**Hand-over after the visit: palletizing cobot on a pedestal**

The buyer sells end-of-line equipment from a catalogue to small food and household-goods packers. Their customers still stack cartons by hand. He wants a six-axis palletizing cobot on its own pedestal, with gripper and controls, ready to plug in. He expects 250 stations a year.

**Work**
- Payload 20 kg at 1,700 mm reach, shoulder axis to wrist axis.
- Cartons from 400 × 300 mm, at least 200 mm high. The gripper may not overhang the smallest.
- Some 600 × 400 mm cartons weigh 30 kg. They must reach any place on the pallet, at a slower pace.
- Two pallets up to 1,200 × 1,200 mm, one each side, stacked to 1,700 mm including the pallet. The station must know when each is in place.
- Six cartons a minute.

**Site**
- Station and both pallets within 3.5 × 2.0 m.
- It moves between lines by forklift, through a 1.5 m wide doorway, with bolt-on parts off if need be. Forks are 150 × 50 mm, adjustable from 400 to 600 mm centres. Mass at most 1,000 kg.
- It must stand before it is anchored, with a margin of 1.5 against tipping.
- A low bumper keeps pallets off the conveyor in front. It takes a 1 kN push and shortens by at least 200 mm a side for small pallets.
- 230 V single phase, 3 kW; air at 6 bar. Indoors, dusty, some splashing: IP54 for the arm.

**Safety and interfaces**
- Stop function to PL d. A carton may not drop when power or air fails.
- Tool face to ISO 9409-1-50-4-M6, as customers own other grippers.

**Money**
The catalogue price allows a works cost of about 20,000 US dollars. Processes and suppliers are open.

# The design

**What the pallets ask of the arm**

The controls stand between the pallets, on a stem 680 mm wide. With 6 mm stop plates, each pallet starts 346 mm from the centre line and 236 mm behind the front. The column stands 795 mm behind the front. The farthest 400 × 300 carton then lies 1,464 mm from the column, and the farthest 600 × 400 carton 1,388 mm.

With the tool face down, the wrist axis is 376 mm above the cup lips (100 to the tool face, 168 stem, 10 carrier, 48 bar, 50 cup). At 1,464 mm the arm has √(1,700² − 1,464²) = 864 mm left, up or down. A shoulder at 1,401 mm therefore puts the cups anywhere from 161 to 1,889 mm high.

**Layouts weighed**

| Question | Option | At the brief's limits | Result |
|---|---|---|---|
| Shoulder height | Fixed, 1,401 mm | Cups reach 161 to 1,889 mm | Chosen |
| | Fixed, 250 mm lower | Top at 1,639 mm, under the 1,700 stack | Lost |
| | Lifting column | Adds an axis for height already covered | Lost |
| Joint sizes | Three, each used twice | J2 holds 760 of 819 N·m | Chosen |
| | One large size | Two wrist joints, each 5.6 kg heavier in bought parts alone: at least +187 N·m at J2, too much | Lost |
| Base | 20 mm plate | Tipping margin 1.7 against J2's brake torque alone | Chosen |
| | 10 mm plate | 205 kg lighter, margin 1.2 | Lost |
| Bumper | Sliding beams | Each side shortens by 270 mm | Chosen |
| | Fixed beams | Can't shorten for small pallets | Lost |
| Grip | Vacuum from above | Needs no room beside the carton | Chosen |
| | Side clamps | Need a gap beside every carton | Lost |

**Six joints from three modules**

The links are 940 and 760 mm. I estimate 23 kg for the upper arm, 8 for the elbow, 7 for the forearm, 3 for the wrist and 6 for the gripper.

- J2, 20 kg at full reach: 9.81 × (29 × 1.70 + 7 × 1.4 + 8 × 0.94 + 23 × 0.47) = 760 N·m.
- J2, 30 kg at 1.40 m, upper arm level: 9.81 × (39 × 1.40 + 7 × 1.25 + 8 × 0.94 + 23 × 0.47) = 800 N·m.
- J3, 20 kg, forearm level: 9.81 × (29 × 0.76 + 7 × 0.46) = 250 N·m; 320 with 30 kg.
- A carton 100 mm off centre adds 20 to 30 N·m to J2 and J3.

| Joint | Needs, N·m | Gear, average / peak | Motor × ratio × 0.75 | Brake × ratio |
|---|---|---|---|---|
| J1 | No weight; swings about 110 kg·m² | 819 / 1,147 | 816 | 1,280 |
| J2 | 760; 800 with 30 kg | 819 / 1,147 | 816 | 1,280 |
| J3 | 250; 320 with 30 kg | 281 / 459 | 297 | 480 |
| J4 | 39 kg × 9.81 × 0.124 m = 47 | 281 / 459 | 297 | 480 |
| J5 | 30 kg, 100 mm off centre: 29 | 64 / 107 | 67 | 120 |
| J6 | Turning the carton only | 64 / 107 | 67 | 120 |

On J1's crossed roller bearing, J2's moment counts as a static load of 2 × 800/0.131 = 12.2 kN. Its supplier must confirm the rating.

Each module has a frameless 48 V motor, a strain wave gear, a brake and two encoders round a hollow shaft. The gears' flanges are cut down to fit the barrels. The output flange has a spigot that enters the next piece, where radial screws hold it. At J1 to J4, coiled pins also take the torque without play.

**Links, column and base**

The upper arm is a Ø95 × 5 tube. At 760 N·m its plain wall sees 760,000/30,200 = 25 MPa. A cast arm would need its own 745 mm pattern; the tube needs a saw and a lathe. Its ends are bored to a taper and bonded over 90 mm plugs, with eight pins across each lap. I estimate about 75 MPa at the plug's fillet, still to be tested.

The column is 200 × 230 × 12 tube, as wide as the arm's Ø200 foot. J2's peak torque tilts it by about 0.17 mm at full reach.

The base's 20 mm plates weigh about 410 kg, and everything below the arm about 655. Leaving out the beams' support, the margin against J2's brake torque is 655 × 0.34/(1,280/9.81) = 1.7. That leaves out the arm's inertia, which pushes sideways at shoulder height in a stop.

Two fork tunnels, 220 × 115 mm at 420 mm centres, run 1,145 mm in from the rear. Tunnels across the stem would lay the base's 1,590 mm across a 1,500 mm doorway. No wall crosses them, so beside the column the deck alone takes a sideways moment to the stem's walls. With only the foot's 310 mm counted, J2's peak torque bends it to 1,147,000 × 220/(640 × 20,700) = 19 MPa and adds about 0.8 mm of tilt at full reach. The rear floor brackets sit on the stem's sides, behind the pallets.

With the beams off, 720 kg lie about 0.9 m from the rear. A truck rated 1.5 t at 0.5 m, with 0.4 m from axle to fork face, carries 1,500 × 0.9/1.3 = 1,040 kg there; one rated 1 t carries only 690.

The beams slide in 90 mm steps. Three steps shorten each side by 270 mm and leave three of four screws in use. A 1 kN push at an unanchored tip bends a beam to about 25 MPa.

**Holding a carton when something fails**

Two bars carry 48 cups of Ø34. At only 0.5 bar, each cup holds 45 N, together 2,180 N against 294 N for 30 kg. Each bar has its own ejector.

A 5 L receiver gives 5 × (6 − 2) = 20 L of free air. Two ejectors at 190 L/min empty that in 3 s, while the arm sets the carton down; non-return flaps then hold the vacuum. The supply valve is bistable, so it stays open when power drops, and the joint brakes set.

**Pieces and processes at 250 a year**

| Pieces | Material | Process and what it asks |
|---|---|---|
| Base plates | Steel S235 | Laser-cut, welded, painted; flat pieces |
| Column | Steel S235 | Tube made to order, sawn; welded plates; head ground flat afterwards |
| Cabinet | Steel DC01, 2 mm | Laser-cut, folded, powder coated |
| Joint housings | Aluminium A356 | Sand-cast, milled; 500 of each size don't repay a die |
| Caps | PC-ABS | Injection moulded; 1.5° draft |
| Cans, shields, link ends | Aluminium 6061-T6 | Turned; can seats in one chucking |
| Output flanges | Aluminium 7075-T6 | Turned, hard anodised for the seal |
| Rotor shafts | 42CrMo4 | Turned, hardened, seats ground |
| Link tubes | Aluminium 6061-T6 | Drawn tube, ends bored |
| Vacuum bars | Aluminium 6063-T6 | Own extrusion; constant section |

Motors, gears, bearings, brakes, encoder rings, cups, ejectors, air units and switchgear are bought.

**Wires inside, air outside**

Two power wires, of 4 mm² as far as J4, and a CAN cable rise in the column and pass through every joint's hollow shaft, from drive board to drive board. From J4 a 15 A fuse guards thinner wires to the wrist. The air tubes don't fit the wrist's Ø12 bores, so they run in a Ø25 conduit that slides in holders along the arm.

**Assembly and service**

1. Build and test each joint on the bench.
2. Bond and pin the links.
3. Weld and paint the base; add beams, column and receiver.
4. Fit the mounting plate, cabinet, air unit, switchgear, doors and valve box.
5. Bolt the foot to the column, join the arm from there outward, then add gripper and conduit.

In-line plugs let a joint be changed whole. The pins at J1 to J4 are punched inward. The cabinet doors need the pallets away.

**Check against the brief**

Two changes called for below are still missing from the model that follows; they and the open points hold up the release.

| Target | Verdict |
|---|---|
| 20 kg at 1,700 mm | Reach met; on estimated masses J2 and J3 have about 5% in hand with the carton 100 mm off centre, so the load is to be tested |
| 30 kg anywhere on the pallet | Not shown: while loaded, J3 passes its average limit, and so does J2 if the carton is 100 mm off centre. The gears' mean torque and the motors' heat over the slower cycle have to be worked out, then tested |
| 1,700 mm stack | Met if the top layer is filled from the far side, as the upper arm passes about 1,640 mm high over the pallet's near edge; the cups reach 1,889 |
| No overhang on 400 × 300 | Met: 318 × 279 |
| Pallets detected | Met: two sensors each |
| Six a minute | To be tested |
| 3.5 × 2.0 m | Met by station and pallets: 3.09 × 1.66; a light curtain has only 0.2 m left beside each pallet, so its place must be checked once its distance is known |
| 1.5 m doorway | Met in width: the forks enter from the rear, so with the beams off the crossbar's 1,240 mm lie across. The customers' trucks are to be checked: 1 t is too little, and the forks must be at least 1.1 m long |
| Forks | Met: set to 420 mm centres, they have 35 mm free on each side |
| 1,000 kg | Met: 755 |
| Tipping margin 1.5 | Not shown: 1.7 covers J2's brake torque only. The sideways push has to be added, with ballast if the margin then falls short; emergency stop to be tested |
| Bumper, 1 kN and 200 mm | Met: about 25 MPa of S235's 235, and 270 mm |
| 230 V, 3 kW | Open: (2,400 + 240)/0.9 = 2,930 W assumes 90% efficiency; the supplies' data must confirm at least 88% |
| 6 bar air | Not shown: the ejectors are rated at the full 6 bar, so the pressure lost in air unit, valve and tubes must be worked out, and their vacuum at what is left confirmed |
| ISO tool face | Met: four M6 on Ø50, Ø31.5 pilot, Ø6 dowel hole |
| IP54, PL d, no dropped carton | To be tested; PL d first has to be worked out to ISO 13849-1 |
| 20,000 dollars | Not costed, which must be done before release; served by shared joint sizes, sand casting and laser-cut plate |

Weak spots, all still open:

- J2's cap sweeps to within about 10 mm of the pallet line, so tall loads may not overhang the pallet. It could crush a hand on the stack or knock a carton down, so a scanner or light curtain at each pallet, wired to the safety relay, must stop the arm before anyone comes within reach; its distance has to be worked out, the relay needs one more input for the second, and it adds to the cost.
- The first housings need X-rays where thick and thin walls meet.
- The hinges' M4 × 6 screws have no lock; they must be set with thread locker, which isn't in the model yet.
- The rear floor brackets reach 66 mm out from the stem's sides, and their screw heads stand up to 53 mm high, so a pallet that comes in or leaves by the rear must be lifted 60 mm to pass over them. The buyer has to say whether his customers can do that; if not, the brackets must move.
- The brake-release pulse must be set on the first arm.

design.py (build123d, millimetres) builds the pieces and their assembly, and ends with product, the parts list, where each made piece names the folder of its shop programs. Its other words: bodies: what moves as one, the first standing still; joins: how the copies of a body hold; joints: a tree, each at 0 in the pose drawn; stops: copies that meet at the end of a range; couples: gears, screws, belts and cables; cables: drawn only; order: each copy with the way it comes from, and how far; show: about six seconds of the product at work; carries: the load of its use; yearly: how many are made in a year; spec: the ratings, loads, sizes and flows of such a product; drives: what moves each axis; tools: tool points with their payload. Part 1 of 5:

FILE: design.py
"""Six-axis palletizing cobot of 20 kg and 1,700 mm, on a cabinet pedestal with a T base."""

import functools
import math
from collections import defaultdict

from build123d import *


# ---------------------------------------------------------------- arm
UPPER_ARM, FOREARM = 940, 760  # axis to axis
TURN, LIFT, DROP, SWIVEL = -4.7, 35.5, 28.5, 3
GAP = 1  # running gap between a housing and what it drives
FIT, BOND, PRESS = 0.05, 0.1, 0.02  # play of a pilot, glue line and interference, on the diameter
CASE_PLAY, SEAL_GRIP, BAND_GRIP = 0.12, 0.3, 1.8  # play in a housing's gear bore, a lip seal's oversize, a band's undersize
LEAD = -0.5  # lead-in chamfer; a negative corner size is a chamfer
SEAM_SLANT, HUMP_STEP, BLEND = 8, 20, 3.5  # slant of the cap's seam and of the hump's step; blend at the branch
BEND = 3.2  # radius of a cable's bends, in diameters
CAP_WALL, CAP_DRAFT, CAP_FLOOR = 2.5, 1.5, 4
RIB_W, RIB_H, RIB_PITCH = 2, 1.2, 4.5
GASKET_T, GASKET_GAP, BAND_T = 1, 0.8, 1.5
BAND_WALL = BAND_T + BAND_GRIP / 2
BEARING_W, LIP, SPRING_H, PILOT = 7, 2, 1, 3  # rotor bearing, its retaining lip, wave spring, ring's pilot
CENTRING, HAT_PILOT, HAT_SPIGOT = 0.02, 0.8, 1.5  # play of the pilots that centre the gear; the can's and the bearing's in the flexspline
RETAINER_T, RETAINER_RIM, RETAINER_SCREW = 3, 9, (3, 12, 3)  # the plate that clamps the front bearing
BEARING_PROUD, HUB_ROOM = 0.2, 0.6  # the front bearing over the can's floor; from the output code ring's hub to the tube's bearing
RING_T, GROOVE_W, GROOVE_DEPTH, WAVE_RECESS = 1, 1.1, 0.6, 2.5  # spiral retaining rings on the rotor shaft
WINDING, NOSE_SEAL_W, FLAT = 6, 4, 1  # end winding, seal on the shaft's nose, depth of the driving flats
CODE_T, CODE_GAP, BOARD_T, CABLE_PLATE_T = 4, 1.3, 1.6, 1.5  # a code ring runs 0.4 over its 0.9 high chip
SHIELD_STEP, WEB_T, TUBE_BEARING_W, BOSS_W, BOSS_H, PAD_T = 1.5, 5, 4, 8, 4, 5  # the board carrier, and its gap pad when free
LEAD_NOTCH_H, GRIP_L, LINER_T = 8, 8, 0.4  # the motor lead's notch in the can, the grommet that grips the twisting leads, the cable liner's wall
LEG_START, POST_START, SHIELD_START = 40, 60, 100  # first leg of the board carrier, board post and shield screw
MOTOR_ANGLE, PLUG_ANGLE, RIBBON_ANGLE, BRAKE_ANGLE = 135, 152, 208, 232  # motor lead and its plug, and the sockets on the drive board


class Stack:
    """Brake, code rings, boards and leads behind a motor. A plug is (width, thickness, length, pitch of its wires)."""

    def __init__(self, name, **sizes):
        self.name = name
        vars(self).update(sizes)


MAIN = Stack(
    "Main", brake_d=84, brake_l=22, brake_pcd=72, brake_screw=(4, 30), code_d=56, sensor="iC-MU", track_r=24.3,
    pilot_d=88, carrier_d=106, leg_w=16, leg_l=45, pad=(44, 27, 38), post_pcd=96, posts=(30, 15), board_d=108, board_flat=46, board_bore=32,
    power_at=(27, 23), feed_at=(42.5, -22.5), power_pitch=7.2, can_x=(24, 37), motor_r=42.5, motor_pitch=7.2, brake_r=44, ribbon_r=48, arch=20, lane_y=-6,
    bus_hole=3, motor_hole=3, bus_wire=4, signal_wire=4, signals=10, motor_plug=(20, 8, 26, 6), bus_plug=(22, 8, 24, 5), amps=30)
WRIST = Stack(
    "Wrist", brake_d=54, brake_l=14, brake_pcd=45, brake_screw=(3, 20), code_d=34, sensor="iC-MU150", track_r=13.5,
    pilot_d=56, carrier_d=71, leg_w=9, leg_l=35, pad=(26, 19.5, 26), post_pcd=63, posts=(22, 12), board_d=71, board_flat=30, board_bore=17,
    power_at=(20, 15), feed_at=None, power_pitch=6, can_x=(16, 26), motor_r=29.5, motor_pitch=4.8, brake_r=26, ribbon_r=30, arch=15.5, lane_y=0,
    bus_hole=2.15, motor_hole=1.6, bus_wire=2.5, signal_wire=2.4, signals=6, motor_plug=(13, 5, 20, 3.5), bus_plug=(15, 5.5, 20, 3.5), amps=15)
TOOL = Stack(  # the board behind the tool socket
    "Tool", post_pcd=46, post=6, board_d=64, board_flat=31, board_bore=WRIST.board_bore, power_at=(19, -5), can_at=(19, 10), socket_at=(0, 24), arch=10)


class Module:
    """One size of joint. Its axis is z, from the housing's front face toward the cap; the branch points along +x.
    A screw is (thread, length, count)."""

    def __init__(self, name, stack, **sizes):
        self.name, self.stack = name, stack
        vars(self).update(sizes)
        self.r = self.d / 2
        self.seam_z = self.length - self.cap_h
        self.roller_z = self.ring_z + self.ring_w
        self.hat_z = self.roller_z + self.roller_w
        self.can_z = self.hat_z + self.hat_t
        self.shelf_z = self.can_z + self.can_flange
        self.room_z = self.shelf_z + self.shelf_t
        self.can_floor = self.can_z + LIP + BEARING_W
        self.stator_z = self.can_floor + RETAINER_T + 1
        self.can_end = self.stator_z + self.stator_l + 4
        self.brake_z = self.can_end + BEARING_W + SPRING_H + LIP
        self.step_z = self.brake_z - SHIELD_STEP
        self.reader_z = self.step_z + stack.posts[0]
        self.web_top = self.step_z + stack.leg_l
        self.web_z = self.web_top - WEB_T
        self.driver_z = self.web_top + BOSS_H
        self.plate_z = self.driver_z + BOARD_T + stack.posts[1]
        self.motor_code_z = self.reader_z - CODE_GAP - CODE_T
        self.output_code_z = self.reader_z + BOARD_T + CODE_GAP
        self.hub_d, self.nose_d, self.rotor_bore = self.bearing[0] - 2, self.bearing[0] - 5, self.bearing[0] + 6
        self.nose_seal_d = self.nose_d + 7
        self.nose_seal_z = self.ring_z - NOSE_SEAL_W - 1
        self.tube_seat = self.tube_bearing[0]
        self.tube_d = self.tube_seat + 1
        self.roller_bore, self.ring_spigot, self.brim = self.flex_d + 2, self.flex_d + 4, self.ring_d + 4


# The gears are made to order with their flanges cut down from the catalogue's 190, 142 and 90, to fit the barrels
LARGE = Module(  # J1 and J2
    "Large", MAIN, d=170, length=212, wall=6, branch_z=90, branch_l=106, hump_d=140, hump_off=39, hump_z=24,
    cap_h=34, cap_r=12, rim=13, cap_inset=7, cap_screw=(4, 12, 3), spigot_d=154, spigot_play=0.1, spigot_l=20, radial=(6, 16, 12), radial_z=12, pins=6,
    # size 45 gear, 125 mm motor, 6808 and 6705 bearings
    ratio=160, gear_d=162, flex_d=114, ring_d=138, ring_z=10, ring_w=22, ring_pcd=126, ring_screw=(6, 45, 20),
    roller_w=26, roller_pcd=131, roller_d=7, roller_neck=11, hat_t=5, case_pcd=152, case_screw=(5, 50, 24), land_d=146, seal_w=8, recess_d=137, recess_z=-3,
    can_d=138, can_flange=8, shelf_t=14, stator_d=125, stator_l=45, rotor_d=82, bearing=(40, 52), shaft_bore=30, tube_bearing=(25, 32), tube_bore=22,
    phase_wire=3.7, lead_d=10, plug_r=64)
MEDIUM = Module(  # J3 and J4
    "Medium", MAIN, d=138, length=194, wall=5.5, branch_z=82, branch_l=89, hump_d=112, hump_off=35, hump_z=24,
    cap_h=32, cap_r=12, rim=12, cap_inset=7, cap_screw=(4, 12, 3), spigot_d=124, spigot_play=FIT, spigot_l=18, radial=(6, 16, 8), radial_z=9, pins=4,
    # size 32 gear, 94 mm motor, 6806 and 6704 bearings
    ratio=120, gear_d=130, flex_d=82, ring_d=106, ring_z=9, ring_w=17, ring_pcd=94, ring_screw=(5, 40, 12),
    roller_w=20, roller_pcd=100, roller_d=5, roller_neck=10.5, hat_t=4, case_pcd=120, case_screw=(4, 40, 20), land_d=116, seal_w=7, recess_d=104, recess_z=-5,
    can_d=108, can_flange=7, shelf_t=11, stator_d=94, stator_l=38, rotor_d=60, bearing=(30, 42), shaft_bore=22, tube_bearing=(20, 27), tube_bore=17,
    phase_wire=2.7, lead_d=7.5, plug_r=59.5)
SMALL = Module(  # J5 and J6
    "Small", WRIST, d=94, length=154, wall=5, branch_z=60, branch_l=63, hump_d=76, hump_off=24, hump_z=20,
    cap_h=28, cap_r=8, rim=10, cap_inset=6, cap_screw=(3, 10, 3), spigot_d=82, spigot_play=FIT, spigot_l=12, radial=(4, 12, 8), radial_z=6, pins=0,
    # size 20 gear, 60 mm motor, 6805 and 6702 bearings
    ratio=100, gear_d=88, flex_d=51, ring_d=70, ring_z=7, ring_w=9, ring_pcd=61, ring_screw=(4, 25, 8),
    roller_w=15, roller_pcd=66, roller_d=4, roller_neck=6.5, hat_t=4, case_pcd=80, case_screw=(3, 30, 8), land_d=78, seal_w=5, recess_d=69, recess_z=-4,
    can_d=72, can_flange=5, shelf_t=9, stator_d=60, stator_l=32, rotor_d=40, bearing=(25, 37), shaft_bore=17, tube_bearing=(15, 21), tube_bore=12,
    phase_wire=1.6, lead_d=7.5, plug_r=39.5)
SHIELD_SCREW, RADIAL_PIN, PULLER_HOLES = (3, 16, 3), (8, 16), (3, 4)
# A coiled spring pin grips in any hole from its nominal size to 0.12 over. Its holes are made 0.1 over, so that two of them, drilled in different jigs,
# may be 0.1 out of line; the pin's end lies a little under the surface
PIN_ROOM, PIN_SUNK = 0.1, 0.3

FOOT_H, FOOT_D, FOOT_FLANGE, FOOT_FLARE, FOOT_PCD, FOOT_BOLTS, FOOT_NOTCH, FOOT_DOWEL = 98, 200, 16, 36, 185, (8, 30, 8), 17, 8
NOTCH_R = LARGE.r + 0.5 + FOOT_NOTCH / 2  # from the axis to the centre of a notch's round end


class Tube:
    """A link's tube, the lap over which it is bonded, and its bolted flange. All but the diameter is inside."""

    def __init__(self, d, wall, lap, flange_t, screw):
        self.d, self.wall, self.lap, self.flange_t, self.screw = d, wall, lap, flange_t, screw


UPPER_TUBE = Tube(d=95, wall=5, lap=90, flange_t=14, screw=(6, 25, 12))
FORE_TUBE = Tube(d=82, wall=3, lap=70, flange_t=8, screw=(6, 20, 12))
# The tube's ends are bored to a taper and the plugs thin out toward their tips, so that the load passes over evenly. With 700 N m at the shoulder
# the epoxy bears 1 MPa along the lap and 5 at its edges, and the flange's fillets 35 and 70 MPa; the pins alone would hold that moment too
MOUTH_WALL, BORE_SKIM, LINK_BOND = 1.5, 0.5, 0.2  # the tube's wall at its mouth, the least that is bored out, and the glue line
HUB_BORE, PLUG_TIP = 60, 0.8  # a flange's bore, and its plug's wall at the tip
NECK_H, NECK_R, PLUG_R = 4, 3, 0.8  # the neck on which the tube stands, its fillet, and the plug's
TUBE_PIN, TUBE_PIN_Z = (6, 12, 8), 17  # spring pins through tube and plug, under the conduit holders' straps
UPPER_FLARE, FOREARM_FLARE, WRIST_FLARE = 30, 46, 20  # from the mouth's face to the neck
TUBE_FLANGE_H, TUBE_FLANGE_RIM, END_COLLAR = 8, 15.5, 12  # the bolted flanges at shoulder, elbow and forearm root, as far as they stand out
END_FLOOR = 19  # in which their screws end blind
BRIDGE_W, PLUG_COLLAR, SPARE_LOOP = 24, 3, 34  # the strip that holds the forearm's plug, that plug's collar, and the loop of J4's leads
UPPER_SPAN = UPPER_ARM - LARGE.branch_l - MEDIUM.branch_l
FORE_SPAN = FOREARM - MEDIUM.branch_z - GAP - SMALL.branch_l
UPPER_TUBE_L, FORE_TUBE_L = UPPER_SPAN - 2 * (UPPER_FLARE + NECK_H), FORE_SPAN - FOREARM_FLARE - WRIST_FLARE - 2 * NECK_H
TOOL_L, TOOL_D, TOOL_PCD, TOOL_PILOT, TOOL_DOWEL, TOOL_SOCKET_Z = 39, 63, 50, 31.5, 6, -19  # ISO 9409-1-50-4-M6
TOOL_FLOOR = TOOL_SOCKET_Z - 5  # of the tool board's room
TOOL_SOCKET = (8, 9, 0.5)  # the M8 socket's panel thread, its length and pitch

# ---------------------------------------------------------------- gripper and conduit
STEM_L, STEM_D, STEM_FLANGE, STEM_FOOT_D, STEM_PCD, STEM_PILOT = 168, 38, 8, 70, 54, 4
STEM_FOOT, STEM_BORE = 10, (25, 150)
CARRIER, CARRIER_WINDOW = (100, 279, 10), (56, 74)
BAR_L, BAR_W, BAR_H, BAR_Y = 300, 125, 48, 77  # vacuum bar, and its middle from the stem
BAR_WALL, BAR_RIB, BAR_RIB_W, BAR_BOSS, BAR_END_T = 3, 6, 20, 12, 8  # the ribs take the ports' threads
BAR_END_SCREWS, BAR_SCREWS = (112, 35), (76, 112)
CUP_D, CUP_H, CUP_PITCH, CUP_GRID = 34, 50, (38, 40), (8, 3)
G18, G14, G12 = 9.73, 13.16, 20.96  # ISO 228 pipe threads
STUDS = {G18: 6, G14: 8, G12: 10}  # the length of a fitting's thread
EJECTOR, EJECTOR_X, EJECTOR_SUCTION = (150, 36, 22), 73, (14, 34)  # its size, and its middle and suction ports along the bar
EJECTOR_PORTS = ((132, G14, 19), (85, G12, 27))  # inlet and exhaust: place along the bar, thread, and the collar that stands through the bar's wall
EJECTOR_SCREWS, EJECTOR_SCREW_X = (38, 26), 104
EJECTOR_TOP = BAR_H / 2 - BAR_WALL - GASKET_GAP
SILENCER_BORE = 16  # 300 L/min leave at 25 m/s, against 0.6 kPa
SENSE_PORT = (96, 40)
CONDUIT_D, HOLDER_W, STRAP_W, STRAP_T, SADDLE_FOOT = 25, 22, 14, 0.8, 1.5
UPPER_HOLDERS, FORE_HOLDERS, UPPER_STANDOFF, FORE_STANDOFF = (54, 692), (-65, -575), 98, 86
UPPER_HOLDER_ANGLE, FORE_HOLDER_ANGLE, TIE_ANGLE, TIES_Z, TIE_W, THIN_TIE_W = -88, -100, 25, (-40, -56), 8, 3.6

# ---------------------------------------------------------------- base; y runs back from its front face
BASE_H, BASE_L, BASE_W, CROSS_W, CROSS_D = 135, 1590, 680, 1240, 230
PLATE, APRON, LID = 20, 12, 6  # plate, front wall and the lid over the beams
WALL_H, INNER_W = BASE_H - PLATE, BASE_W - 2 * PLATE
RIB_X, WAY_W, WAY_H = 90, 40, 25  # ribs under the deck and the cable ways in the walls
TUNNEL_Y, SPINE_W = 445, 2 * RIB_X + PLATE  # the fork tunnels run from here to the rear, on both sides of the ribs and their floor
RIB_L = BASE_L - PLATE - TUNNEL_Y
BEAM_SPAN, BEAM_W, BEAM_H, BEAM_WALL, BEAM_R, BEAM_CAP = 2830, 70, 100, 5, 10, 10
BEAM_Z, BEAM_HOLE_X, BEAM_PITCH, BEAM_HOLES, BEAM_SCREWS = 75, 332, 90, 6, 4
NUT_BAR, RUNNER_W = (40, 12), 40  # inside each beam, and the strip that the beams slide on
BEAM_SILL = BEAM_Z - BEAM_H / 2
BEAM_START = BEAM_HOLE_X - BEAM_PITCH / 2
BEAM_L = BEAM_SPAN / 2 - BEAM_CAP - BEAM_START
BEAM_PLAY = BASE_H - LID - BEAM_SILL - BEAM_H  # 4 in the channel as welded, upward and rearward, and in the slots of the beams' screws
CHANNEL_Y = APRON + BEAM_W + BEAM_PLAY
ANGLE_T, ANCHOR_D = 6, 14  # floor brackets; M12 anchors
TIP_TOE, TIP_SCREWS = 62, (42, 66)
BRACKET_W, BRACKET_H, BRACKET_TOE, BRACKET_SCREWS, BRACKET_Z = 84, 58, 66, (46, 22), 35
FRONT_BRACKET_X, REAR_BRACKET_Y, DOCK_HOLES = 576, 1500, (90, 108)  # the two holes in the middle take the conveyor's tie bar
SENSOR_PLATE, SENSOR_SCREWS, SENSOR_Z, SENSOR_HOLE = (104, 84, 6), (84, 64), 64, 36
BACK_SENSOR_X, SIDE_SENSOR_Y, SENSOR_RECESS = 480, 362, 2.5  # a pallet stops on the steel plates, short of the sensors

# ---------------------------------------------------------------- column, valve box and cabinet
COLUMN_Y, COLUMN_TOP, COLUMN_W, COLUMN_D, COLUMN_WALL, COLUMN_R = 795, 1212, 200, 230, 12, 20
COLUMN_HEAD_T, COLUMN_BORE = 24.6, 80  # ground from 25 plate after welding
COLUMN_FOOT, COLUMN_BOLTS = (280, 310), (244, 88)
COLUMN_L = COLUMN_TOP - COLUMN_HEAD_T - BASE_H - PLATE
RISER_X, RISER_Z, RISER_D = 55, 880, 25  # where the arm's cables enter the column
RECEIVER, RECEIVER_Z, RECEIVER_SCREWS, RECEIVER_FOOT, SUMP = (150, 320), 740, (90, 350), 4, (40, 30, 40)  # air receiver on the column's front
BOX_W, BOX_FRONT, BOX_D, BOX_H, BOX_FLOOR = 160, 525, 156, 57, 6
SHELF_SCREW, BOX_POST_X, HOSE_AT = (74, 697), 62, (6, 590)
HOSE_WRAP = (17, 11)  # diameter and pitch
SHEET, BEND_R = 2, 2
CAB_W, CAB_FRONT, CAB_SEAM, CAB_BACK, PANEL_D = 320, 468, 917, 1550, 15
HOOD_Z, ROOF_Z, PANEL_TOP, SLOPE_Y, SLOPE_Z = 1055, 1075, 1005, 1305, 845
WALL_W, WALL_FLANGE, FRAME_W, DOOR_GAP = 312, 34, 52, 3
PANEL_SCREW_IN = 15  # from a side panel's lower and upper edge, and from the walls behind it
PANEL_TAB = (25, 20, 4)
SLOPE = math.degrees(math.atan2(ROOF_Z - SLOPE_Z, CAB_BACK - SLOPE_Y))
SHEET_SCREW_X, SHEET_SCREW_IN, SILL, SILL_SCREW_IN = 110, 21, 60, 46
HINGE_Y, HINGE_IN, HINGE_H, HINGE_LEAF, HINGE_T, HINGE_SCREWS = 921, 173, 32, 22, 5, (14, 18)
LATCH_Y, LATCH_Z, LATCH_SCREWS, LATCH_BAR = 1462, 566, 96, (1478, 60)
AIR_Z, AIR_X, AIR_OUT, AIR_SCREWS, AIR_BLOCK = 531, 31, 42, 60, (48, 60, 46)
AIR_INLET_X, AIR_ELBOW, BOWL_H, DOME_H = -112, (88, 24), 78, 14  # where the non-return valve begins; the outlet elbow's place and drop; bowl; the lubricator's dome
DRAIN_COCK, OIL_KNOB, TUBE_NUT = (16, 16), (14, 8), (19, 10)  # diameter and height
CHECK_VALVE = (10, 28)  # length of its hexagon, and over all
PORT_X, PORTS_Z, BULKHEAD_Z, DUMP_Z, ROOF_GLAND = 103, (459, 405), 338, 180, (80, 1191)
SCREEN, SCREEN_CUT, SCREEN_SCREWS, SCREEN_AT, BUTTONS_AT, BUTTON_PITCH = (280, 214), (244, 180), (262, 196), 132, 285, 50
ISOLATOR_Z, FAN_Z, FAN_CUT, FAN_SCREWS, MAINS_AT, VENTS_Z = 640, 340, 124, 140, (100, 215), 750
BOARD_PLATE_T, BOARD_PLATE_END, BOARD_PLATE_TOP, BOARD_PLATE_FLANGE = 3, 1448, 800, 36  # mounting plate
PLATE_FEET_Y, PLATE_EARS_Z, PLATE_SCREW_X = (1010, 1215, 1420), (240, 775), 24
RAIL_L, RAIL_Y, RAILS_Z, DUCTS_Z, DUCT, RAIL_SCREWS = 440, 1215, (690, 480), (585, 385), (40, 60), 400
DECK_WAY, EARTH_AT, DUCT_SLOT, UNIT_FEET, RAIL_H = (0, 560), (90, 1300), (8, 20), 5, 7.5
FIELD_WAY, GROMMET_D, BEZEL_T, FAN_DEPTH, TERMINAL_DEPTH = (125, 385), 32, 10, 56, 5
DOOR_STUD, SHELL_STUD, STUD_FOOT = (HINGE_Y + 60, 890), (-100, 215), 1.5  # earth studs
MAINS_D, BUSH_T = 9, 2
BOX_Y = BOX_FRONT + BOX_D / 2
VALVE_AT, VALVE, VALVE_SCREWS, VALVE_INLET_Z, BOX_GLAND_Y = (-40, 625), (28, 90, 40), 60, 21, 645

# Units screwed to the mounting plate: side, middle (y, z), size, screw spacing
PLATE_UNITS = {
    "Arm controller": (-1, (1170, 640), (340, 210, 110), (300, 170)),
    "48 V supply": (-1, (1140, 280), (278, 178, 64), (236, 124)),
    "Brake resistor": (-1, (1385, 260), (60, 200, 32), (36, 176)),
}
# Units on the 35 mm rails: rail, middle y, size
RAIL_UNITS = {
    "Bus breaker": (0, (1006,), (18, 85, 72)),
    "Contactor": (0, (1043, 1093), (45, 85, 92)),
    "Shunt regulator": (0, (1147,), (50, 100, 90)),
    "Safety relay": (0, (1212,), (67, 100, 112)),
    "24 V supply": (0, (1285,), (63, 125, 112)),
    "Control breaker": (0, (1335,), (18, 85, 72)),
    "Breaker": (0, (1370,), (36, 85, 72)),
    "Release battery": (0, (1412,), (40, 100, 112)),
    "Inrush limiter": (1, (1013,), (36, 90, 72)),
    "PLC": (1, (1110,), (150, 90, 80)),
    "Terminal block": (1, (1250,), (112, 56, 44)),
    "Mains filter": (1, (1370,), (70, 90, 66)),
    "Release timer": (1, (1420,), (18, 85, 72)),
}

# ---------------------------------------------------------------- standard parts
PITCH = {3: 0.5, 4: 0.7, 5: 0.8, 6: 1, 8: 1.25, 10: 1.5, 12: 1.75, 18: 1, G18: 0.907, G14: 1.337, G12: 1.814}  # M18 is the sensors' fine thread
CLEAR = {3: 3.4, 4: 4.5, 5: 5.5, 6: 6.6, 8: 9, 10: 11, 12: 13.5}
KEY = {3: 2.5, 4: 3, 5: 4, 6: 5, 8: 6, 10: 8, 12: 10}
LOW_KEY = {3: 2, 4: 2.5, 5: 3, 6: 4, 10: 6}  # of button and countersunk heads
CAP_HEAD = {3: 5.5, 4: 7, 5: 8.5, 6: 10, 8: 13, 10: 16, 12: 18}  # ISO 4762
BUTTON_HEAD = {4: 7.6, 5: 9.5, 6: 10.5, 10: 17.5}  # ISO 7380
SUNK_HEAD = 2.24  # ISO 10642, times the thread
TOOTHED_T, LUG_T = 0.7, 1  # DIN 6798 A and ring terminal, M6
CLINCH_HOLE = 6.4  # M5 self-clinching nut
UP, DOWN = (Align.CENTER, Align.CENTER, Align.MIN), (Align.CENTER, Align.CENTER, Align.MAX)
FLIP = Rot(180, 0, 0)
SIDES = (1, -1)


# ================================================================ sketches, patterns and holes
def polar(r, angle):
    return r * math.cos(math.radians(angle)), r * math.sin(math.radians(angle))


def outline(*corners, plane=Plane.XY):
    """A polygon; a third number rounds that corner, or chamfers it if it is negative."""
    area = sum(a[0] * b[1] - b[0] * a[1] for a, b in zip(corners, corners[1:] + corners[:1]))
    with BuildSketch(plane) as sketch:
        Polygon(*[c[:2] for c in corners][::1 if area > 0 else -1], align=None)
        for x, y, size in (c for c in corners if len(c) > 2):
            corner = sketch.vertices().sort_by_distance((x, y, 0))[0]
            fillet(corner, size) if size > 0 else chamfer(corner, -size)
    return sketch.sketch


def section(*corners):
    """Half the section of a round piece, from corners (diameter, z)."""
    return outline(*[(d / 2, *rest) for d, *rest in corners], plane=Plane.XZ)


def annulus(bore, d, z0, z1, *edge):
    return section((bore, z0, *edge), (d, z0, *edge), (d, z1, *edge), (bore, z1, *edge))


def inset(points, by, closed=True):
    """The corners of a line whose legs are moved to their left, each by its own distance."""
    legs = list(zip(points, points[1:] + points[:1] if closed else points[1:]))
    lines = []
    for (a, b), distance in zip(legs, by):
        along = (Vector(b) - Vector(a)).normalized()
        left = Vector(-along.Y, along.X) * distance
        lines.append((Vector(a) + left, Vector(b) + left, along))
    pairs = zip(lines[-1:] + lines[:-1], lines) if closed else zip(lines, lines[1:])
    corners = [p + u * ((q - p).cross(v).Z / u.cross(v).Z) for (p, _, u), (q, _, v) in pairs]
    return [(c.X, c.Y) for c in (corners if closed else [lines[0][0], *corners, lines[-1][1]])]


def bent(points, t, r, plane=Plane.XY):
    """The section of a strip whose outer face follows the points and turns left at each bend."""
    inner = inset(points, [t] * len(points), closed=False)
    return outline(points[0], *[(*p, r + t) for p in points[1:-1]], points[-1], inner[-1], *[(*p, r) for p in inner[-2:0:-1]], inner[0], plane=plane)


def pan(corners, depths, t=SHEET, r=BEND_R, relief=0):
    """Adds a sheet on z = 0 with a flange folded up along each edge that has a depth; the corners run anticlockwise."""
    floor = inset(corners, [r + t if depth else 0 for depth in depths])
    extrude(outline(*floor), t)
    for a, b, depth in zip(floor, floor[1:] + floor[:1], depths):
        if depth:
            edge = Vector(b) - Vector(a)
            across = Plane(origin=b, x_dir=(edge.Y, -edge.X, 0), z_dir=-edge).offset(relief)
            extrude(bent([(-t, 0), (r + t, 0), (r + t, depth)], t, r, across), edge.length - 2 * relief)


def circle_of(pcd, count, z=0, start=0, facing=Pos()):
    return [Rot(0, 0, start + 360 * k / count) * Pos(pcd / 2, 0, z) * facing for k in range(count)]


def grid_of(pitches, x=0, y=0, z=0, counts=(2, 2), facing=Pos()):
    (dx, dy), (nx, ny) = pitches, counts
    return [Pos(x + (i - (nx - 1) / 2) * dx, y + (k - (ny - 1) / 2) * dy, z) * facing for i in range(nx) for k in range(ny)]


def facing_to(origin, out, x_dir):
    """A place on a face, with z pointing out of it."""
    return Location(Plane(origin=origin, x_dir=x_dir, z_dir=out))


def drill(places, d, depth):
    with Locations(*places):
        Cylinder(d / 2, depth, align=DOWN, mode=Mode.SUBTRACT)


def tap_blind(places, m, depth, spare_pitches=3):
    drill(places, m, depth)
    drill(places, round(m - PITCH[m], 1), depth + spare_pitches * PITCH[m])


def countersink(places, m, depth):
    mouths = [at * Pos(0, 0, 0.5) for at in places]
    drill(mouths, CLEAR[m], depth + 0.5)
    with Locations(*mouths):
        Cone(m / 2, SUNK_HEAD * m / 2 + 0.5, (SUNK_HEAD - 1) * m / 2 + 0.5, align=DOWN, mode=Mode.SUBTRACT)


def threads(places, m, length, male=False, pitch=None):
    """The threads of a bought unit, each running down from its place."""
    return [{"male": male, "d": m, "pitch": pitch or PITCH[m], "from": at.position, "to": (at * Pos(0, 0, -length)).position} for at in places]


# ================================================================ joint modules
def mouth(s):
    """The face of a housing's branch."""
    return Pos(s.branch_l, 0, s.branch_z) * Rot(0, 90, 0)


def seam(s, lift=0):
    """The slanted face between housing and cap."""
    return Plane(origin=(0, 0, s.seam_z), x_dir=(1, 0, 0), z_dir=(0, 0, 1)).rotated((0, -SEAM_SLANT, 0)).offset(lift)


def seam_height(s, x, lift=0):
    return s.seam_z + x * math.tan(math.radians(SEAM_SLANT)) + lift / math.cos(math.radians(SEAM_SLANT))


def egg(s, less=0, z=0):
    """The outline of barrel and hump."""
    flank = 180 - math.degrees(math.acos((s.r - s.hump_d / 2) / s.hump_off))
    (x0, y0), (x1, y1) = polar(s.r - less, flank), polar(s.hump_d / 2 - less, flank)
    x1 -= s.hump_off
    with BuildSketch(Plane.XY.offset(z)) as sketch:
        with BuildLine():
            ThreePointArc((x0, -y0), (s.r - less, 0), (x0, y0))
            Line((x0, y0), (x1, y1))
            ThreePointArc((x1, y1), (less - s.hump_off - s.hump_d / 2, 0), (x1, -y1))
            Line((x1, -y1), (x0, -y0))
        make_face()
    return sketch.sketch


def cap_screws(s):
    return [polar(s.r - s.cap_inset, 55), (s.cap_inset - s.hump_off - s.hump_d / 2, 0), polar(s.r - s.cap_inset, -55)]


def radial_screws(s, d=None, z=0):
    """The screws round a mouth whose face is at z; their heads lie under the band."""
    count = s.radial[2]
    return circle_of(d or s.d - 2 * BAND_T, count, z - s.radial_z, 180 / count, Rot(0, 90, 0))


def radial_pins(s, d=None, z=0):
    """The spring pins between those screws, which take moment and torque without play: 2.5 kN each at J2's peak torque, of the 19 that shear one."""
    return circle_of(d or s.d - 2 * BAND_T, s.pins, z - s.radial_z, 360 / s.radial[2], Rot(0, 90, 0))


def mouth_holes(s, at=Pos()):
    depth = s.r - s.spigot_d / 2 + 2
    countersink([at * place for place in radial_screws(s)], s.radial[0], depth)
    if s.pins:
        drill([at * place for place in radial_pins(s, s.d)], RADIAL_PIN[0] + PIN_ROOM, depth)


def spigot_holes(s, z=0):
    depth = (s.spigot_d - s.recess_d) / 2 + 1
    drill(radial_screws(s, s.spigot_d + 1, z), s.radial[0], depth)
    if s.pins:
        drill(radial_pins(s, s.spigot_d + 1, z), RADIAL_PIN[0] + PIN_ROOM, depth)


def case_screws(s, z, facing=FLIP):
    return circle_of(s.case_pcd, s.case_screw[2], z, 180 / s.case_screw[2], facing)


def ring_screws(s, z):
    return circle_of(s.ring_pcd, s.ring_screw[2], z, 0, FLIP)


def shield_screws(s, z):
    return circle_of((s.can_d + s.stator_d) / 2, SHIELD_SCREW[2], z, SHIELD_START)


def brake_screws(s, z):
    return circle_of(s.stack.brake_pcd, 3, z)


def posts(stack, z):
    return circle_of(stack.post_pcd, 3, z, POST_START)


def legs(stack, z):
    return circle_of(stack.post_pcd, 3, z, LEG_START)


def retainer_screws(s, z, facing=FLIP):
    return circle_of(s.bearing[1] + RETAINER_RIM, RETAINER_SCREW[2], z, 0, facing)


def lead_hole(s):
    """The motor's wires leave rearward, inside the can's outline, so that the can passes the housing's shelf."""
    return Rot(0, 0, MOTOR_ANGLE) * Pos((s.can_d - s.lead_d - 3.5) / 2, 0, s.step_z)


def branch(s, less, beyond):
    """The section of the branch about its own axis; it swells from the barrel's middle to the mouth."""
    root, growth = s.d - 2 * less - 8, 9 * (1 + beyond / s.branch_l)
    swell = section((0, -s.branch_l), (root, -s.branch_l), (root + growth, beyond), (0, beyond))
    return swell.moved(mouth(s) * Rot(0, 0, 180))


def branch_axis(s):
    return Axis((0, 0, s.branch_z), (1, 0, 0))


def hump_underside(s, lift=0):
    """What lies under the hump's step."""
    rise = math.tan(math.radians(HUMP_STEP))
    return section((0, -50), (2 * s.d, -50), (2 * s.d, s.hump_z + lift + s.r * rise), (0, s.hump_z + lift - s.r * rise))


@functools.cache
def housing_skin(s, stock=0):
    """The outside of a housing: barrel, hump and branch. The pattern has stock at its three ends."""
    with BuildPart() as skin:
        extrude(egg(s), s.length)
        revolve(hump_underside(s), Axis.Z, mode=Mode.SUBTRACT)
        with Locations((0, 0, -stock)):
            Cylinder(s.r, s.hump_z + stock, rotation=(0, 0, 180), align=UP)
        revolve(branch(s, 0, stock), branch_axis(s))
        cone = skin.faces().filter_by(GeomType.CONE).sort_by(Axis.X)[-1]
        fillet([e for e in cone.edges() if e.geom_type not in (GeomType.CIRCLE, GeomType.LINE)], BLEND)
        split(bisect_by=seam(s, stock), keep=Keep.BOTTOM)
    return skin.part


@functools.cache
def housing_room(s):
    """The cored room: behind the gear's shelf, up through the rim, and out through the branch."""
    with BuildPart() as way:
        revolve(branch(s, s.wall + 1, 0), branch_axis(s))
        with Locations((s.branch_l - s.spigot_l - 3, 0, 0)):
            Box(s.d, 2 * s.d, 2 * s.length, align=(Align.MIN, Align.CENTER, Align.MIN), mode=Mode.SUBTRACT)
        Cylinder(s.r - 0.5, s.room_z, align=UP, mode=Mode.SUBTRACT)
    with BuildPart() as room:
        extrude(egg(s, s.wall, s.room_z), s.length)
        split(bisect_by=seam(s, -s.rim), keep=Keep.BOTTOM)
        extrude(egg(s, s.rim, s.room_z), s.length)
        add(way.part)
        with Locations(mouth(s) * Pos(0, 0, -s.spigot_l - 3)):
            Cylinder(s.spigot_d / 2 - 5, s.spigot_l + 3, align=UP)
    return room.part


def mouth_cut(s):
    """The bore that takes a spigot, about z with its face at 0."""
    return section((0, 1), (s.spigot_d + 3, 1), (s.spigot_d, LEAD), (s.spigot_d, -s.spigot_l), (0, -s.spigot_l))


def make_housing(s):
    with BuildPart() as p:
        add(housing_skin(s))
        add(housing_room(s), mode=Mode.SUBTRACT)
        # gear bore, shelf and the motor can's way through it
        revolve(section((0, -1), (s.gear_d + 3, -1), (s.gear_d, -LEAD), (s.gear_d, s.shelf_z), (s.can_d + 1, s.shelf_z), (s.can_d + 1, s.room_z + 1), (0, s.room_z + 1)), Axis.Z, mode=Mode.SUBTRACT)
        drill(case_screws(s, s.shelf_z), s.case_screw[0], s.shelf_t + 0.5)
        revolve(mouth_cut(s).moved(mouth(s)), branch_axis(s), mode=Mode.SUBTRACT)
        revolve(annulus(s.d - 2 * BAND_T, s.d + 10, -s.spigot_l, 1).moved(mouth(s)), branch_axis(s), mode=Mode.SUBTRACT)
        mouth_holes(s, mouth(s))
        for x, y in cap_screws(s):  # the holes end inside the rim, so that no water gets in along the screws
            tap_blind([Pos(x, y, seam_height(s, x) + 1)], s.cap_screw[0], s.cap_screw[1] - 2.5, spare_pitches=2)
    return p.part


def cap_dome(s, less):
    """The cap's outside, or with less its inside, before the seam cuts it."""
    low = seam_height(s, -s.hump_off - s.hump_d / 2) - 1
    with BuildPart() as dome:
        extrude(egg(s, less, low), s.length - RIB_H - less - low, taper=CAP_DRAFT)
        fillet(dome.edges().group_by(Axis.Z)[-1], s.cap_r - less)
    return dome.part


def cap_seats(s):
    return [Pos(x, y, seam_height(s, x, GASKET_GAP) + CAP_FLOOR) for x, y in cap_screws(s)]


@functools.cache
def cap_hollow(s):
    well = CAP_HEAD[s.cap_screw[0]] / 2 + 0.3
    with BuildPart() as hollow:
        add(cap_dome(s, CAP_WALL))
        with Locations(*[at * Pos(0, 0, -10) for at in cap_seats(s)]):
            Cone(well + 2, well + 2.8, 70, align=UP, mode=Mode.SUBTRACT)
    return hollow.part


def make_cap(s):
    well, flat = CAP_HEAD[s.cap_screw[0]] / 2 + 0.3, s.r - s.cap_r - 2
    with BuildPart() as p:
        add(cap_dome(s, 0))
        add(cap_hollow(s), mode=Mode.SUBTRACT)
        split(bisect_by=seam(s, GASKET_GAP), keep=Keep.TOP)
        with BuildSketch(Plane.XY.offset(s.length - RIB_H)):
            for k in range(round(0.7 * flat / RIB_PITCH)):
                x = k * RIB_PITCH - 0.15 * flat
                with Locations((x, 0)):
                    SlotOverall(2 * math.sqrt(flat ** 2 - x ** 2), RIB_W, rotation=90)
        extrude(amount=RIB_H)
        with Locations(*cap_seats(s)):
            Cone(well, well + 0.7, 60, align=UP, mode=Mode.SUBTRACT)
        drill(cap_seats(s), CLEAR[s.cap_screw[0]], 2 * CAP_FLOOR)
    return p.part


def make_cap_gasket(s):
    """Flat, in the plane of the seam."""
    ears = [(x / math.cos(math.radians(SEAM_SLANT)), y) for x, y in cap_screws(s)]
    with BuildPart() as p:
        extrude(egg(s, 0.5), GASKET_T)
        extrude(egg(s, s.rim + 1), GASKET_T, mode=Mode.SUBTRACT)
        drill([Pos(x, y, GASKET_T) for x, y in ears], s.cap_screw[0] + 0.8, GASKET_T)
    return p.part


def make_band(s):
    """At its free size, under that of its seat; stretched on, it stands out by as much as it is drawn into the seat."""
    with BuildPart() as p:
        revolve(annulus(s.d - 2 * BAND_WALL, s.d, -s.spigot_l, 0), Axis.Z)
    return p.part


def make_output_flange(s):
    """Its spigot enters the next mouth, its land runs in the lip seal, and its pilot centres the rigid ring."""
    front, pilot_top = -GAP - s.spigot_l, s.ring_z + PILOT
    with BuildPart() as p:
        revolve(section(
            (s.tube_seat, s.recess_z), (s.recess_d, s.recess_z), (s.recess_d, front), (s.spigot_d - s.spigot_play, front, LEAD), (s.spigot_d - s.spigot_play, -GAP),
            (s.land_d, -GAP), (s.land_d, pilot_top, 2 * LEAD), (s.ring_d, pilot_top, LEAD), (s.ring_d, s.ring_z),
            (s.nose_seal_d, s.ring_z, LEAD), (s.nose_seal_d, s.nose_seal_z), (s.tube_seat, s.nose_seal_z, -0.2)), Axis.Z)
        drill(ring_screws(s, s.recess_z), CLEAR[s.ring_screw[0]], s.ring_z - s.recess_z)
        if s is SMALL:
            tap_blind([at * FLIP for at in posts(TOOL, s.recess_z)], 3, 5.5)
        spigot_holes(s, -GAP)
    return p.part


def output_tube_section(s, stock=0):
    tight, slide, ring_top = s.tube_seat + PRESS + stock, s.tube_seat - CENTRING + stock, s.output_code_z + CODE_T
    return section(
        (s.tube_bore, s.recess_z), (s.tube_seat - FIT, s.recess_z, -0.3), (s.tube_seat - FIT, s.nose_seal_z), (s.tube_d, s.nose_seal_z),
        (s.tube_d, s.output_code_z), (tight, s.output_code_z), (tight, ring_top), (slide, ring_top + 0.5), (slide, s.web_top, -0.3), (s.tube_bore, s.web_top))


def make_output_tube(s):
    """Brings the output's angle back to its code ring, runs in a bearing just behind that, and guides the cables."""
    with BuildPart() as p:
        revolve(output_tube_section(s), Axis.Z)
    return p.part


def make_motor_can(s):
    """Holds the stator and the front bearing, centres them in the flexspline, and leads their heat to the shelf.
    The bearing stands a little proud of the floor, so that its plate clamps it."""
    stack_z, pilot_z, floor = s.stator_z + WINDING, s.can_z - HAT_PILOT, s.can_floor - BEARING_PROUD
    with BuildPart() as p:
        revolve(section(
            (s.bearing[1] - 4, s.can_z), (s.brim - 6, s.can_z), (s.brim - 6, pilot_z), (s.brim - CENTRING, pilot_z, -0.3), (s.brim - CENTRING, s.can_z),
            (s.gear_d - CASE_PLAY, s.can_z), (s.gear_d - CASE_PLAY, s.shelf_z, LEAD), (s.can_d, s.shelf_z), (s.can_d, s.can_end, LEAD),
            (s.stator_d, s.can_end, LEAD), (s.stator_d, stack_z), (s.stator_d - 3, stack_z), (s.stator_d - 3, floor),
            (s.bearing[1] - PRESS / 2, floor, LEAD), (s.bearing[1] - PRESS / 2, s.can_z + LIP), (s.bearing[1] - 4, s.can_z + LIP)), Axis.Z)
        drill(case_screws(s, s.can_z), CLEAR[s.case_screw[0]], s.can_flange)
        countersink(retainer_screws(s, s.can_z), RETAINER_SCREW[0], floor - s.can_z)
        tap_blind(shield_screws(s, s.can_end), SHIELD_SCREW[0], 9)
        with Locations(Rot(0, 0, MOTOR_ANGLE) * Pos(s.can_d / 2, 0, s.can_end)):
            Box(s.can_d / 2, math.ceil(s.lead_d), LEAD_NOTCH_H, align=DOWN, mode=Mode.SUBTRACT)
    return p.part


def make_bearing_plate(s):
    """Clamps the front bearing's outer ring against the gear's thrust."""
    with BuildPart() as p:
        with BuildSketch():
            Circle(s.bearing[1] / 2 + RETAINER_RIM)
            Circle(s.bearing[1] / 2 - 2, mode=Mode.SUBTRACT)
        extrude(amount=RETAINER_T)
        drill(retainer_screws(s, RETAINER_T, Pos()), RETAINER_SCREW[0], RETAINER_T)
    return p.part


def make_end_shield(s):
    """Holds the rear bearing, free to slide under its wave spring, carries the brake, and centres the board carrier on its step."""
    front, lip_z, slide, pilot = s.can_end - LIP, s.brake_z - LIP, s.bearing[1] + FIT, s.stack.pilot_d - CENTRING
    with BuildPart() as p:
        revolve(section(
            (slide, front, LEAD), (s.stator_d - FIT, front, LEAD), (s.stator_d - FIT, s.can_end), (s.can_d, s.can_end), (s.can_d, s.step_z, -0.3),
            (pilot, s.step_z), (pilot, s.brake_z, -0.3), (s.bearing[1] - 4, s.brake_z), (s.bearing[1] - 4, lip_z), (slide, lip_z)), Axis.Z)
        drill(shield_screws(s, s.step_z), CLEAR[SHIELD_SCREW[0]], s.step_z - s.can_end)
        drill(brake_screws(s, s.brake_z), s.stack.brake_screw[0], s.brake_z - front)
        drill([lead_hole(s) * Pos(0, 0, SHIELD_STEP)], s.lead_d, s.brake_z - front)
        tap_blind(posts(s.stack, s.step_z) + legs(s.stack, s.step_z), 3, 6)
    return p.part


def carrier_section(s):
    k, seat, seat_top = s.stack, s.tube_bearing[1] - PRESS / 2, s.web_z + TUBE_BEARING_W
    lip = s.tube_bearing[1] - 2
    return section(
        (k.pilot_d, s.step_z, -0.3), (k.carrier_d, s.step_z), (k.carrier_d, s.driver_z), (k.pilot_d, s.driver_z), (k.pilot_d, s.web_top),
        (lip, s.web_top), (lip, seat_top), (seat, seat_top), (seat, s.web_z, -0.3), (k.pilot_d, s.web_z))


def carrier_windows(s):
    """What is milled out of the carrier's wall, to leave three legs and three bosses: (first angle, width left, from z, to z)."""
    return (LEG_START, s.stack.leg_w, s.step_z, s.web_z), (POST_START, BOSS_W, s.web_top, s.driver_z)


def make_board_carrier(s):
    """Holds the output tube's bearing and the drive board, and leads the bridge's heat down its legs to the motor can."""
    k = s.stack
    with BuildPart() as p:
        revolve(carrier_section(s), Axis.Z)
        for start, width, z0, z1 in carrier_windows(s):
            with BuildSketch(Plane.XY.offset(z0)):
                Circle(k.carrier_d / 2 + 1)
                with PolarLocations(k.carrier_d / 2, 3, start):
                    Rectangle(k.carrier_d / 2, width, mode=Mode.SUBTRACT)
            extrude(amount=z1 - z0, mode=Mode.SUBTRACT)
        with Locations((k.board_flat, 0, s.web_z)):
            Box(k.carrier_d, k.carrier_d, WEB_T, align=(Align.MIN, Align.CENTER, Align.MIN), mode=Mode.SUBTRACT)
        drill(legs(k, s.web_top), CLEAR[3], k.leg_l)
        tap_blind(posts(k, s.driver_z), 3, 5.5)
    return p.part


def shaft_flats(s):
    """From and to along z: the flats that drive the wave generator and the brake disc."""
    return (s.ring_z + 1, s.roller_z), (s.brake_z + 6, s.motor_code_z)


def flat_cut(s, z0, z1):
    with Locations((s.hub_d / 2 - FLAT, 0, z0)):
        Box(5, s.hub_d, z1 - z0, align=(Align.MIN, Align.CENTER, Align.MIN), mode=Mode.SUBTRACT)


def shaft_grooves(s):
    """Shaft diameter, and where the groove ends: the rings in front of the wave generator and of the front bearing."""
    return (s.hub_d, s.ring_z + 1 + WAVE_RECESS), (s.bearing[0], s.can_z + LIP)

def shaft_section(s, stock=0):
    nose, hub, loose, middle = s.nose_d - FIT + stock, s.hub_d - FIT, s.bearing[0] - 2 * FIT, s.rotor_bore - BOND
    seat, code_seat, seat_z = s.bearing[0] + PRESS / 2 + stock, s.nose_d + PRESS + stock, s.can_z + LIP
    cam_seat, starter, cam_z = s.hub_d + PRESS + stock, s.hub_d - 4 * FIT, shaft_grooves(s)[0][1]
    front, collar, end = s.nose_seal_z + 0.5, s.stator_z + WINDING, s.motor_code_z + CODE_T
    return section(
        (s.shaft_bore, front), (nose, front, LEAD), (nose, s.ring_z + 1), (starter, s.ring_z + 1, -0.3), (starter, cam_z - GROOVE_W), (cam_seat, cam_z), (cam_seat, s.roller_z),
        (loose, s.roller_z, -0.2), (loose, seat_z - GROOVE_W), (seat, seat_z), (seat, s.can_floor),
        (middle, s.can_floor), (middle, collar - 2), (s.rotor_bore + 3, collar - 2), (s.rotor_bore + 3, collar), (middle, collar), (middle, s.can_end, LEAD),
        (seat, s.can_end), (seat, s.brake_z - LIP, LEAD), (hub, s.brake_z - LIP), (hub, s.motor_code_z), (code_seat, s.motor_code_z), (code_seat, end, LEAD), (s.shaft_bore, end))


def make_rotor_shaft(s):
    """Hollow; from the front: seal nose, wave generator, fixed bearing, magnet ring, floating bearing, brake, code ring."""
    with BuildPart() as p:
        revolve(shaft_section(s), Axis.Z)
        for d, z in shaft_grooves(s):
            revolve(annulus(d - 2 * GROOVE_DEPTH, d + 1, z - GROOVE_W, z), Axis.Z, mode=Mode.SUBTRACT)
        for z0, z1 in shaft_flats(s):
            flat_cut(s, z0, z1)
    return p.part


def board_blank(stack):
    """Adds a round board with a flat where the cables pass."""
    with BuildSketch() as disc:
        Circle(stack.board_d / 2)
        with Locations((stack.board_flat, 0)):
            Rectangle(stack.board_d, stack.board_d, align=(Align.MIN, Align.CENTER), mode=Mode.SUBTRACT)
        Circle(stack.board_bore / 2, mode=Mode.SUBTRACT)
    extrude(disc.sketch, BOARD_T)
    drill(posts(stack, BOARD_T), 3.2, BOARD_T)


def bus_socket(stack, side, core, fused=False):
    """Where plus (0), minus (1) and CAN (2) leave the board: side 1 goes to the branch, -1 through the shaft."""
    x, y = stack.feed_at if fused else (stack.power_at[0], side * stack.power_at[1])
    return (stack.can_x[side < 0], 0) if core == 2 else (x, y + (WRIST if fused else stack).power_pitch * (0.5 - core))


def phase_socket(stack, phase):
    return tuple((Rot(0, 0, MOTOR_ANGLE) * Pos(stack.motor_r, phase * stack.motor_pitch)).position)[:2]


def make_drive_board(stack):
    """With holes for its soldered leads."""
    with BuildPart() as p:
        board_blank(stack)
        drill([Pos(*bus_socket(stack, side, core), BOARD_T) for side in SIDES for core in (0, 1)], stack.bus_hole, BOARD_T)
        drill([Pos(*phase_socket(stack, phase), BOARD_T) for phase in (-1, 0, 1)], stack.motor_hole, BOARD_T)
        if stack.feed_at:
            drill([Pos(*bus_socket(stack, -1, core, True), BOARD_T) for core in (0, 1)], WRIST.bus_hole, BOARD_T)
    return p.part


def tool_inlet(core):
    """Where plus (0), minus (1) and CAN (2) reach the tool board."""
    return TOOL.can_at if core == 2 else (TOOL.power_at[0], TOOL.power_at[1] + WRIST.power_pitch * (core - 0.5))


def make_tool_board():
    """Makes the tool's 24 V, and keeps the joints' bus apart from the tool socket."""
    with BuildPart() as p:
        board_blank(TOOL)
        drill([Pos(*tool_inlet(core), BOARD_T) for core in (0, 1)], WRIST.bus_hole, BOARD_T)
    return p.part


def make_reading_board(stack):
    """With notches for the carrier's legs."""
    with BuildPart() as p:
        board_blank(stack)
        with BuildSketch():
            with PolarLocations(stack.pilot_d / 2 + 8, 3, LEG_START):
                RectangleRounded(20, stack.leg_w + 2, 1.5)
        extrude(amount=BOARD_T, mode=Mode.SUBTRACT)
    return p.part


def make_cable_plate(stack):
    """A three-armed plate over the drive board, to which the cables are tied."""
    with BuildPart() as p:
        with BuildSketch():
            Circle(stack.board_bore / 2 + 5)
            with PolarLocations(stack.post_pcd / 4, 3, POST_START):
                SlotCenterToCenter(stack.post_pcd / 2, 9)
            Circle(stack.board_bore / 2, mode=Mode.SUBTRACT)
        extrude(amount=CABLE_PLATE_T)
        drill(posts(stack, CABLE_PLATE_T), CLEAR[3], CABLE_PLATE_T)
    return p.part


# ---------------------------------------------------------------- bought parts of a joint
def flatted_bore(s, z0, z1, play):
    with BuildSketch(Plane.XY.offset(z0)) as bore:
        Circle(s.hub_d / 2)
        with Locations((s.hub_d / 2 - FLAT + play, 0)):
            Rectangle(5, s.hub_d, align=(Align.MIN, Align.CENTER), mode=Mode.SUBTRACT)
    extrude(bore.sketch, z1 - z0, mode=Mode.SUBTRACT)


def make_wave_generator(s):
    """The cam, bored H5, is warmed and pressed onto its ground seat, which centres and drives it; the flat stands clear as a second hold,
    and a puller takes it off by its tapped holes. With its thin ball bearing it is elliptical, and drawn round."""
    (z0, z1), d = shaft_flats(s)[0], s.flex_d - 1.3
    with BuildPart() as p:
        revolve(section((0, z0), (d, z0, LEAD), (d, z1, LEAD), (0, z1)), Axis.Z)
        for a, b in ((z0, z0 + 2), (z1 - 2, z1)):
            revolve(annulus(0.8 * d, 0.94 * d, a, b), Axis.Z, mode=Mode.SUBTRACT)
        drill([Pos(0, 0, z0) * FLIP], s.hub_d + 8, WAVE_RECESS)
        flatted_bore(s, z0, z1, 2 * FIT)
        revolve(section((0, z1 - 0.3), (s.hub_d, z1 - 0.3), (s.hub_d + 0.6, z1), (0, z1)), Axis.Z, mode=Mode.SUBTRACT)
        drill(circle_of((s.hub_d + 8 + 0.8 * d) / 2, PULLER_HOLES[1], z1, 45), PULLER_HOLES[0], z1 - z0)
    return p.part


def make_flexspline(s):
    """Its teeth, and the rigid ring's, are left off."""
    bore, brim = s.flex_d - 1.2, s.brim
    with BuildPart() as p:
        revolve(section(
            (bore, s.ring_z + 1), (s.flex_d, s.ring_z + 1), (s.flex_d, s.can_z - 2), (brim, s.can_z - 2), (brim, s.hat_z), (s.gear_d - CASE_PLAY, s.hat_z),
            (s.gear_d - CASE_PLAY, s.can_z), (brim, s.can_z), (brim, s.can_z - 1.2), (bore, s.can_z - 1.2)), Axis.Z)
        drill(case_screws(s, s.hat_z), CLEAR[s.case_screw[0]], s.hat_t)
    return p.part


def make_rigid_ring(s):
    """Its spigot centres it in the output bearing."""
    spigot, relief, top = s.ring_spigot - CENTRING, s.flex_d + 1, s.roller_z + PILOT - 0.5
    with BuildPart() as p:
        revolve(section(
            (s.flex_d + 0.1, s.ring_z, LEAD), (s.ring_d - FIT, s.ring_z, LEAD), (s.ring_d - FIT, s.roller_z, LEAD), (spigot, s.roller_z),
            (spigot, top, -0.3), (relief, top), (relief, s.roller_z), (s.flex_d + 0.1, s.roller_z - 1)), Axis.Z)
        drill(ring_screws(s, s.ring_z), CLEAR[s.ring_screw[0]], s.ring_w)
    return p.part


def raceway(s, play):
    """The line between the crossed roller bearing's rings. The screws end blind in a neck, and the rollers run behind that;
    they are drawn as a ridge of the inner ring."""
    neck_z, d, half = s.roller_z + s.roller_neck + play / 2, s.roller_pcd + play, s.roller_d / math.sqrt(2)
    middle = (s.roller_z + s.roller_neck + s.hat_z - 1) / 2
    return [(s.ring_d + play, s.roller_z), (s.ring_d + play, neck_z), (d, neck_z), (d, middle - half), (d + 2 * half, middle), (d, middle + half)]


def make_roller_inner(s):
    with BuildPart() as p:
        revolve(section(
            (s.ring_spigot, s.roller_z, -0.3), *raceway(s, 0), (s.roller_pcd, s.hat_z - 1), (s.roller_bore, s.hat_z - 1),
            (s.roller_bore, s.roller_z + PILOT), (s.ring_spigot, s.roller_z + PILOT)), Axis.Z)
        drill(ring_screws(s, s.roller_z), s.ring_screw[0], s.roller_neck - 0.5)
    return p.part


def make_roller_outer(s):
    """Its spigot centres the flexspline."""
    groove, spigot, top = raceway(s, 0.1), s.brim - CENTRING, s.hat_z + HAT_SPIGOT
    with BuildPart() as p:
        revolve(section(
            (s.gear_d - CASE_PLAY, s.roller_z, LEAD), *groove, (groove[-1][0], top), (spigot, top, -0.3), (spigot, s.hat_z), (s.gear_d - CASE_PLAY, s.hat_z, LEAD)), Axis.Z)
        drill(case_screws(s, s.roller_z), CLEAR[s.case_screw[0]], s.roller_w)
    return p.part


def make_stator(s):
    bore, coil = s.rotor_d + 1.2, (s.stator_d - s.rotor_d) / 2 - 6
    with BuildPart() as p:
        revolve(annulus(bore, s.stator_d - BOND, s.stator_z + WINDING, s.stator_z + s.stator_l - WINDING), Axis.Z)
        with BuildSketch(Plane.XY.offset(s.stator_z)):
            with PolarLocations(bore / 2 + 1.5 + coil / 2, 18):
                Rectangle(coil, bore / 6.5)
        extrude(amount=s.stator_l)
    return p.part


def make_magnet_ring(s):
    z0, z1 = s.stator_z + WINDING, s.stator_z + s.stator_l - WINDING
    with BuildPart() as p:
        with BuildSketch(Plane.XY.offset(z0)):
            Circle(s.rotor_d / 2)
            Circle(s.rotor_bore / 2, mode=Mode.SUBTRACT)
            with PolarLocations(s.rotor_d / 2, 16):
                Rectangle(4, 1.2, mode=Mode.SUBTRACT)
        extrude(amount=z1 - z0)
    return p.part


def bearing_track(bore, d, width, play):
    """The line between a ball bearing's rings; the balls are drawn as a ridge of the inner one."""
    land, ridge = bore + 0.32 * (d - bore) + play, bore + 0.68 * (d - bore) + play
    return [(land, 0), (land, 0.2 * width), (ridge, 0.35 * width), (ridge, 0.65 * width), (land, 0.8 * width), (land, width)]


def make_bearing_inner(bore, d, width):
    with BuildPart() as p:
        revolve(section((bore, 0, -0.2), *bearing_track(bore, d, width, 0), (bore, width, -0.2)), Axis.Z)
    return p.part


def make_bearing_outer(bore, d, width):
    shield, track = d - 0.32 * (d - bore), bearing_track(bore, d, width, 0.1)
    with BuildPart() as p:
        revolve(section(
            (d, 0, -0.2), (shield, 0), (shield, 0.4), (track[0][0], 0.4), *track[1:-1],
            (track[0][0], width - 0.4), (shield, width - 0.4), (shield, width), (d, width, -0.2)), Axis.Z)
    return p.part


def make_retaining_ring(d):
    """Two turns of flat wire, drawn as one ring."""
    with BuildPart() as p:
        revolve(annulus(d - 2 * GROOVE_DEPTH, d + 3, -RING_T, 0), Axis.Z)
    return p.part


def make_wave_spring(s):
    """Drawn flat at its fitted height; it is 2.5 high when free."""
    with BuildPart() as p:
        revolve(annulus(s.bearing[1] - 3.8, s.bearing[1] - 0.4, 0, SPRING_H), Axis.Z)
    return p.part


def make_lip_seal(shaft, d, width):
    lip = shaft + (d - shaft) / 3
    with BuildPart() as p:
        revolve(section((shaft + 0.6, 0), (d + SEAL_GRIP, 0, -0.3), (d + SEAL_GRIP, width, -0.3), (d - 2, width), (d - 2, 1.2), (lip, 1.2), (lip, width - 0.5), (shaft - 0.2, width - 1.2)), Axis.Z)
    return p.part


def make_brake_body(s):
    """Coil, armature and cover plate, with the slot in which the disc turns."""
    z0, z1, bore, slot = s.brake_z, s.brake_z + s.stack.brake_l, s.hub_d + 7, s.stack.brake_pcd - 6
    with BuildPart() as p:
        revolve(section((bore, z0), (s.stack.brake_d, z0, LEAD), (s.stack.brake_d, z1, LEAD), (bore, z1), (bore, z1 - 3), (slot, z1 - 3), (slot, z1 - 6), (bore, z1 - 6)), Axis.Z)
        drill(brake_screws(s, z1), CLEAR[s.stack.brake_screw[0]], s.stack.brake_l)
    return p.part


def make_brake_disc(s):
    """Hub and disc as one; the disc floats on the hub's splines, and the code ring keeps the hub on its flat."""
    (z0, end), z1, hub, disc = shaft_flats(s)[1], s.brake_z + s.stack.brake_l, s.hub_d + 6, s.stack.brake_pcd - 7
    with BuildPart() as p:
        revolve(section((0, z0), (hub, z0), (hub, z1 - 5.9), (disc, z1 - 5.9), (disc, z1 - 3.1), (hub, z1 - 3.1), (hub, end), (0, end)), Axis.Z)
        flatted_bore(s, z0, end, FIT / 2)
    return p.part
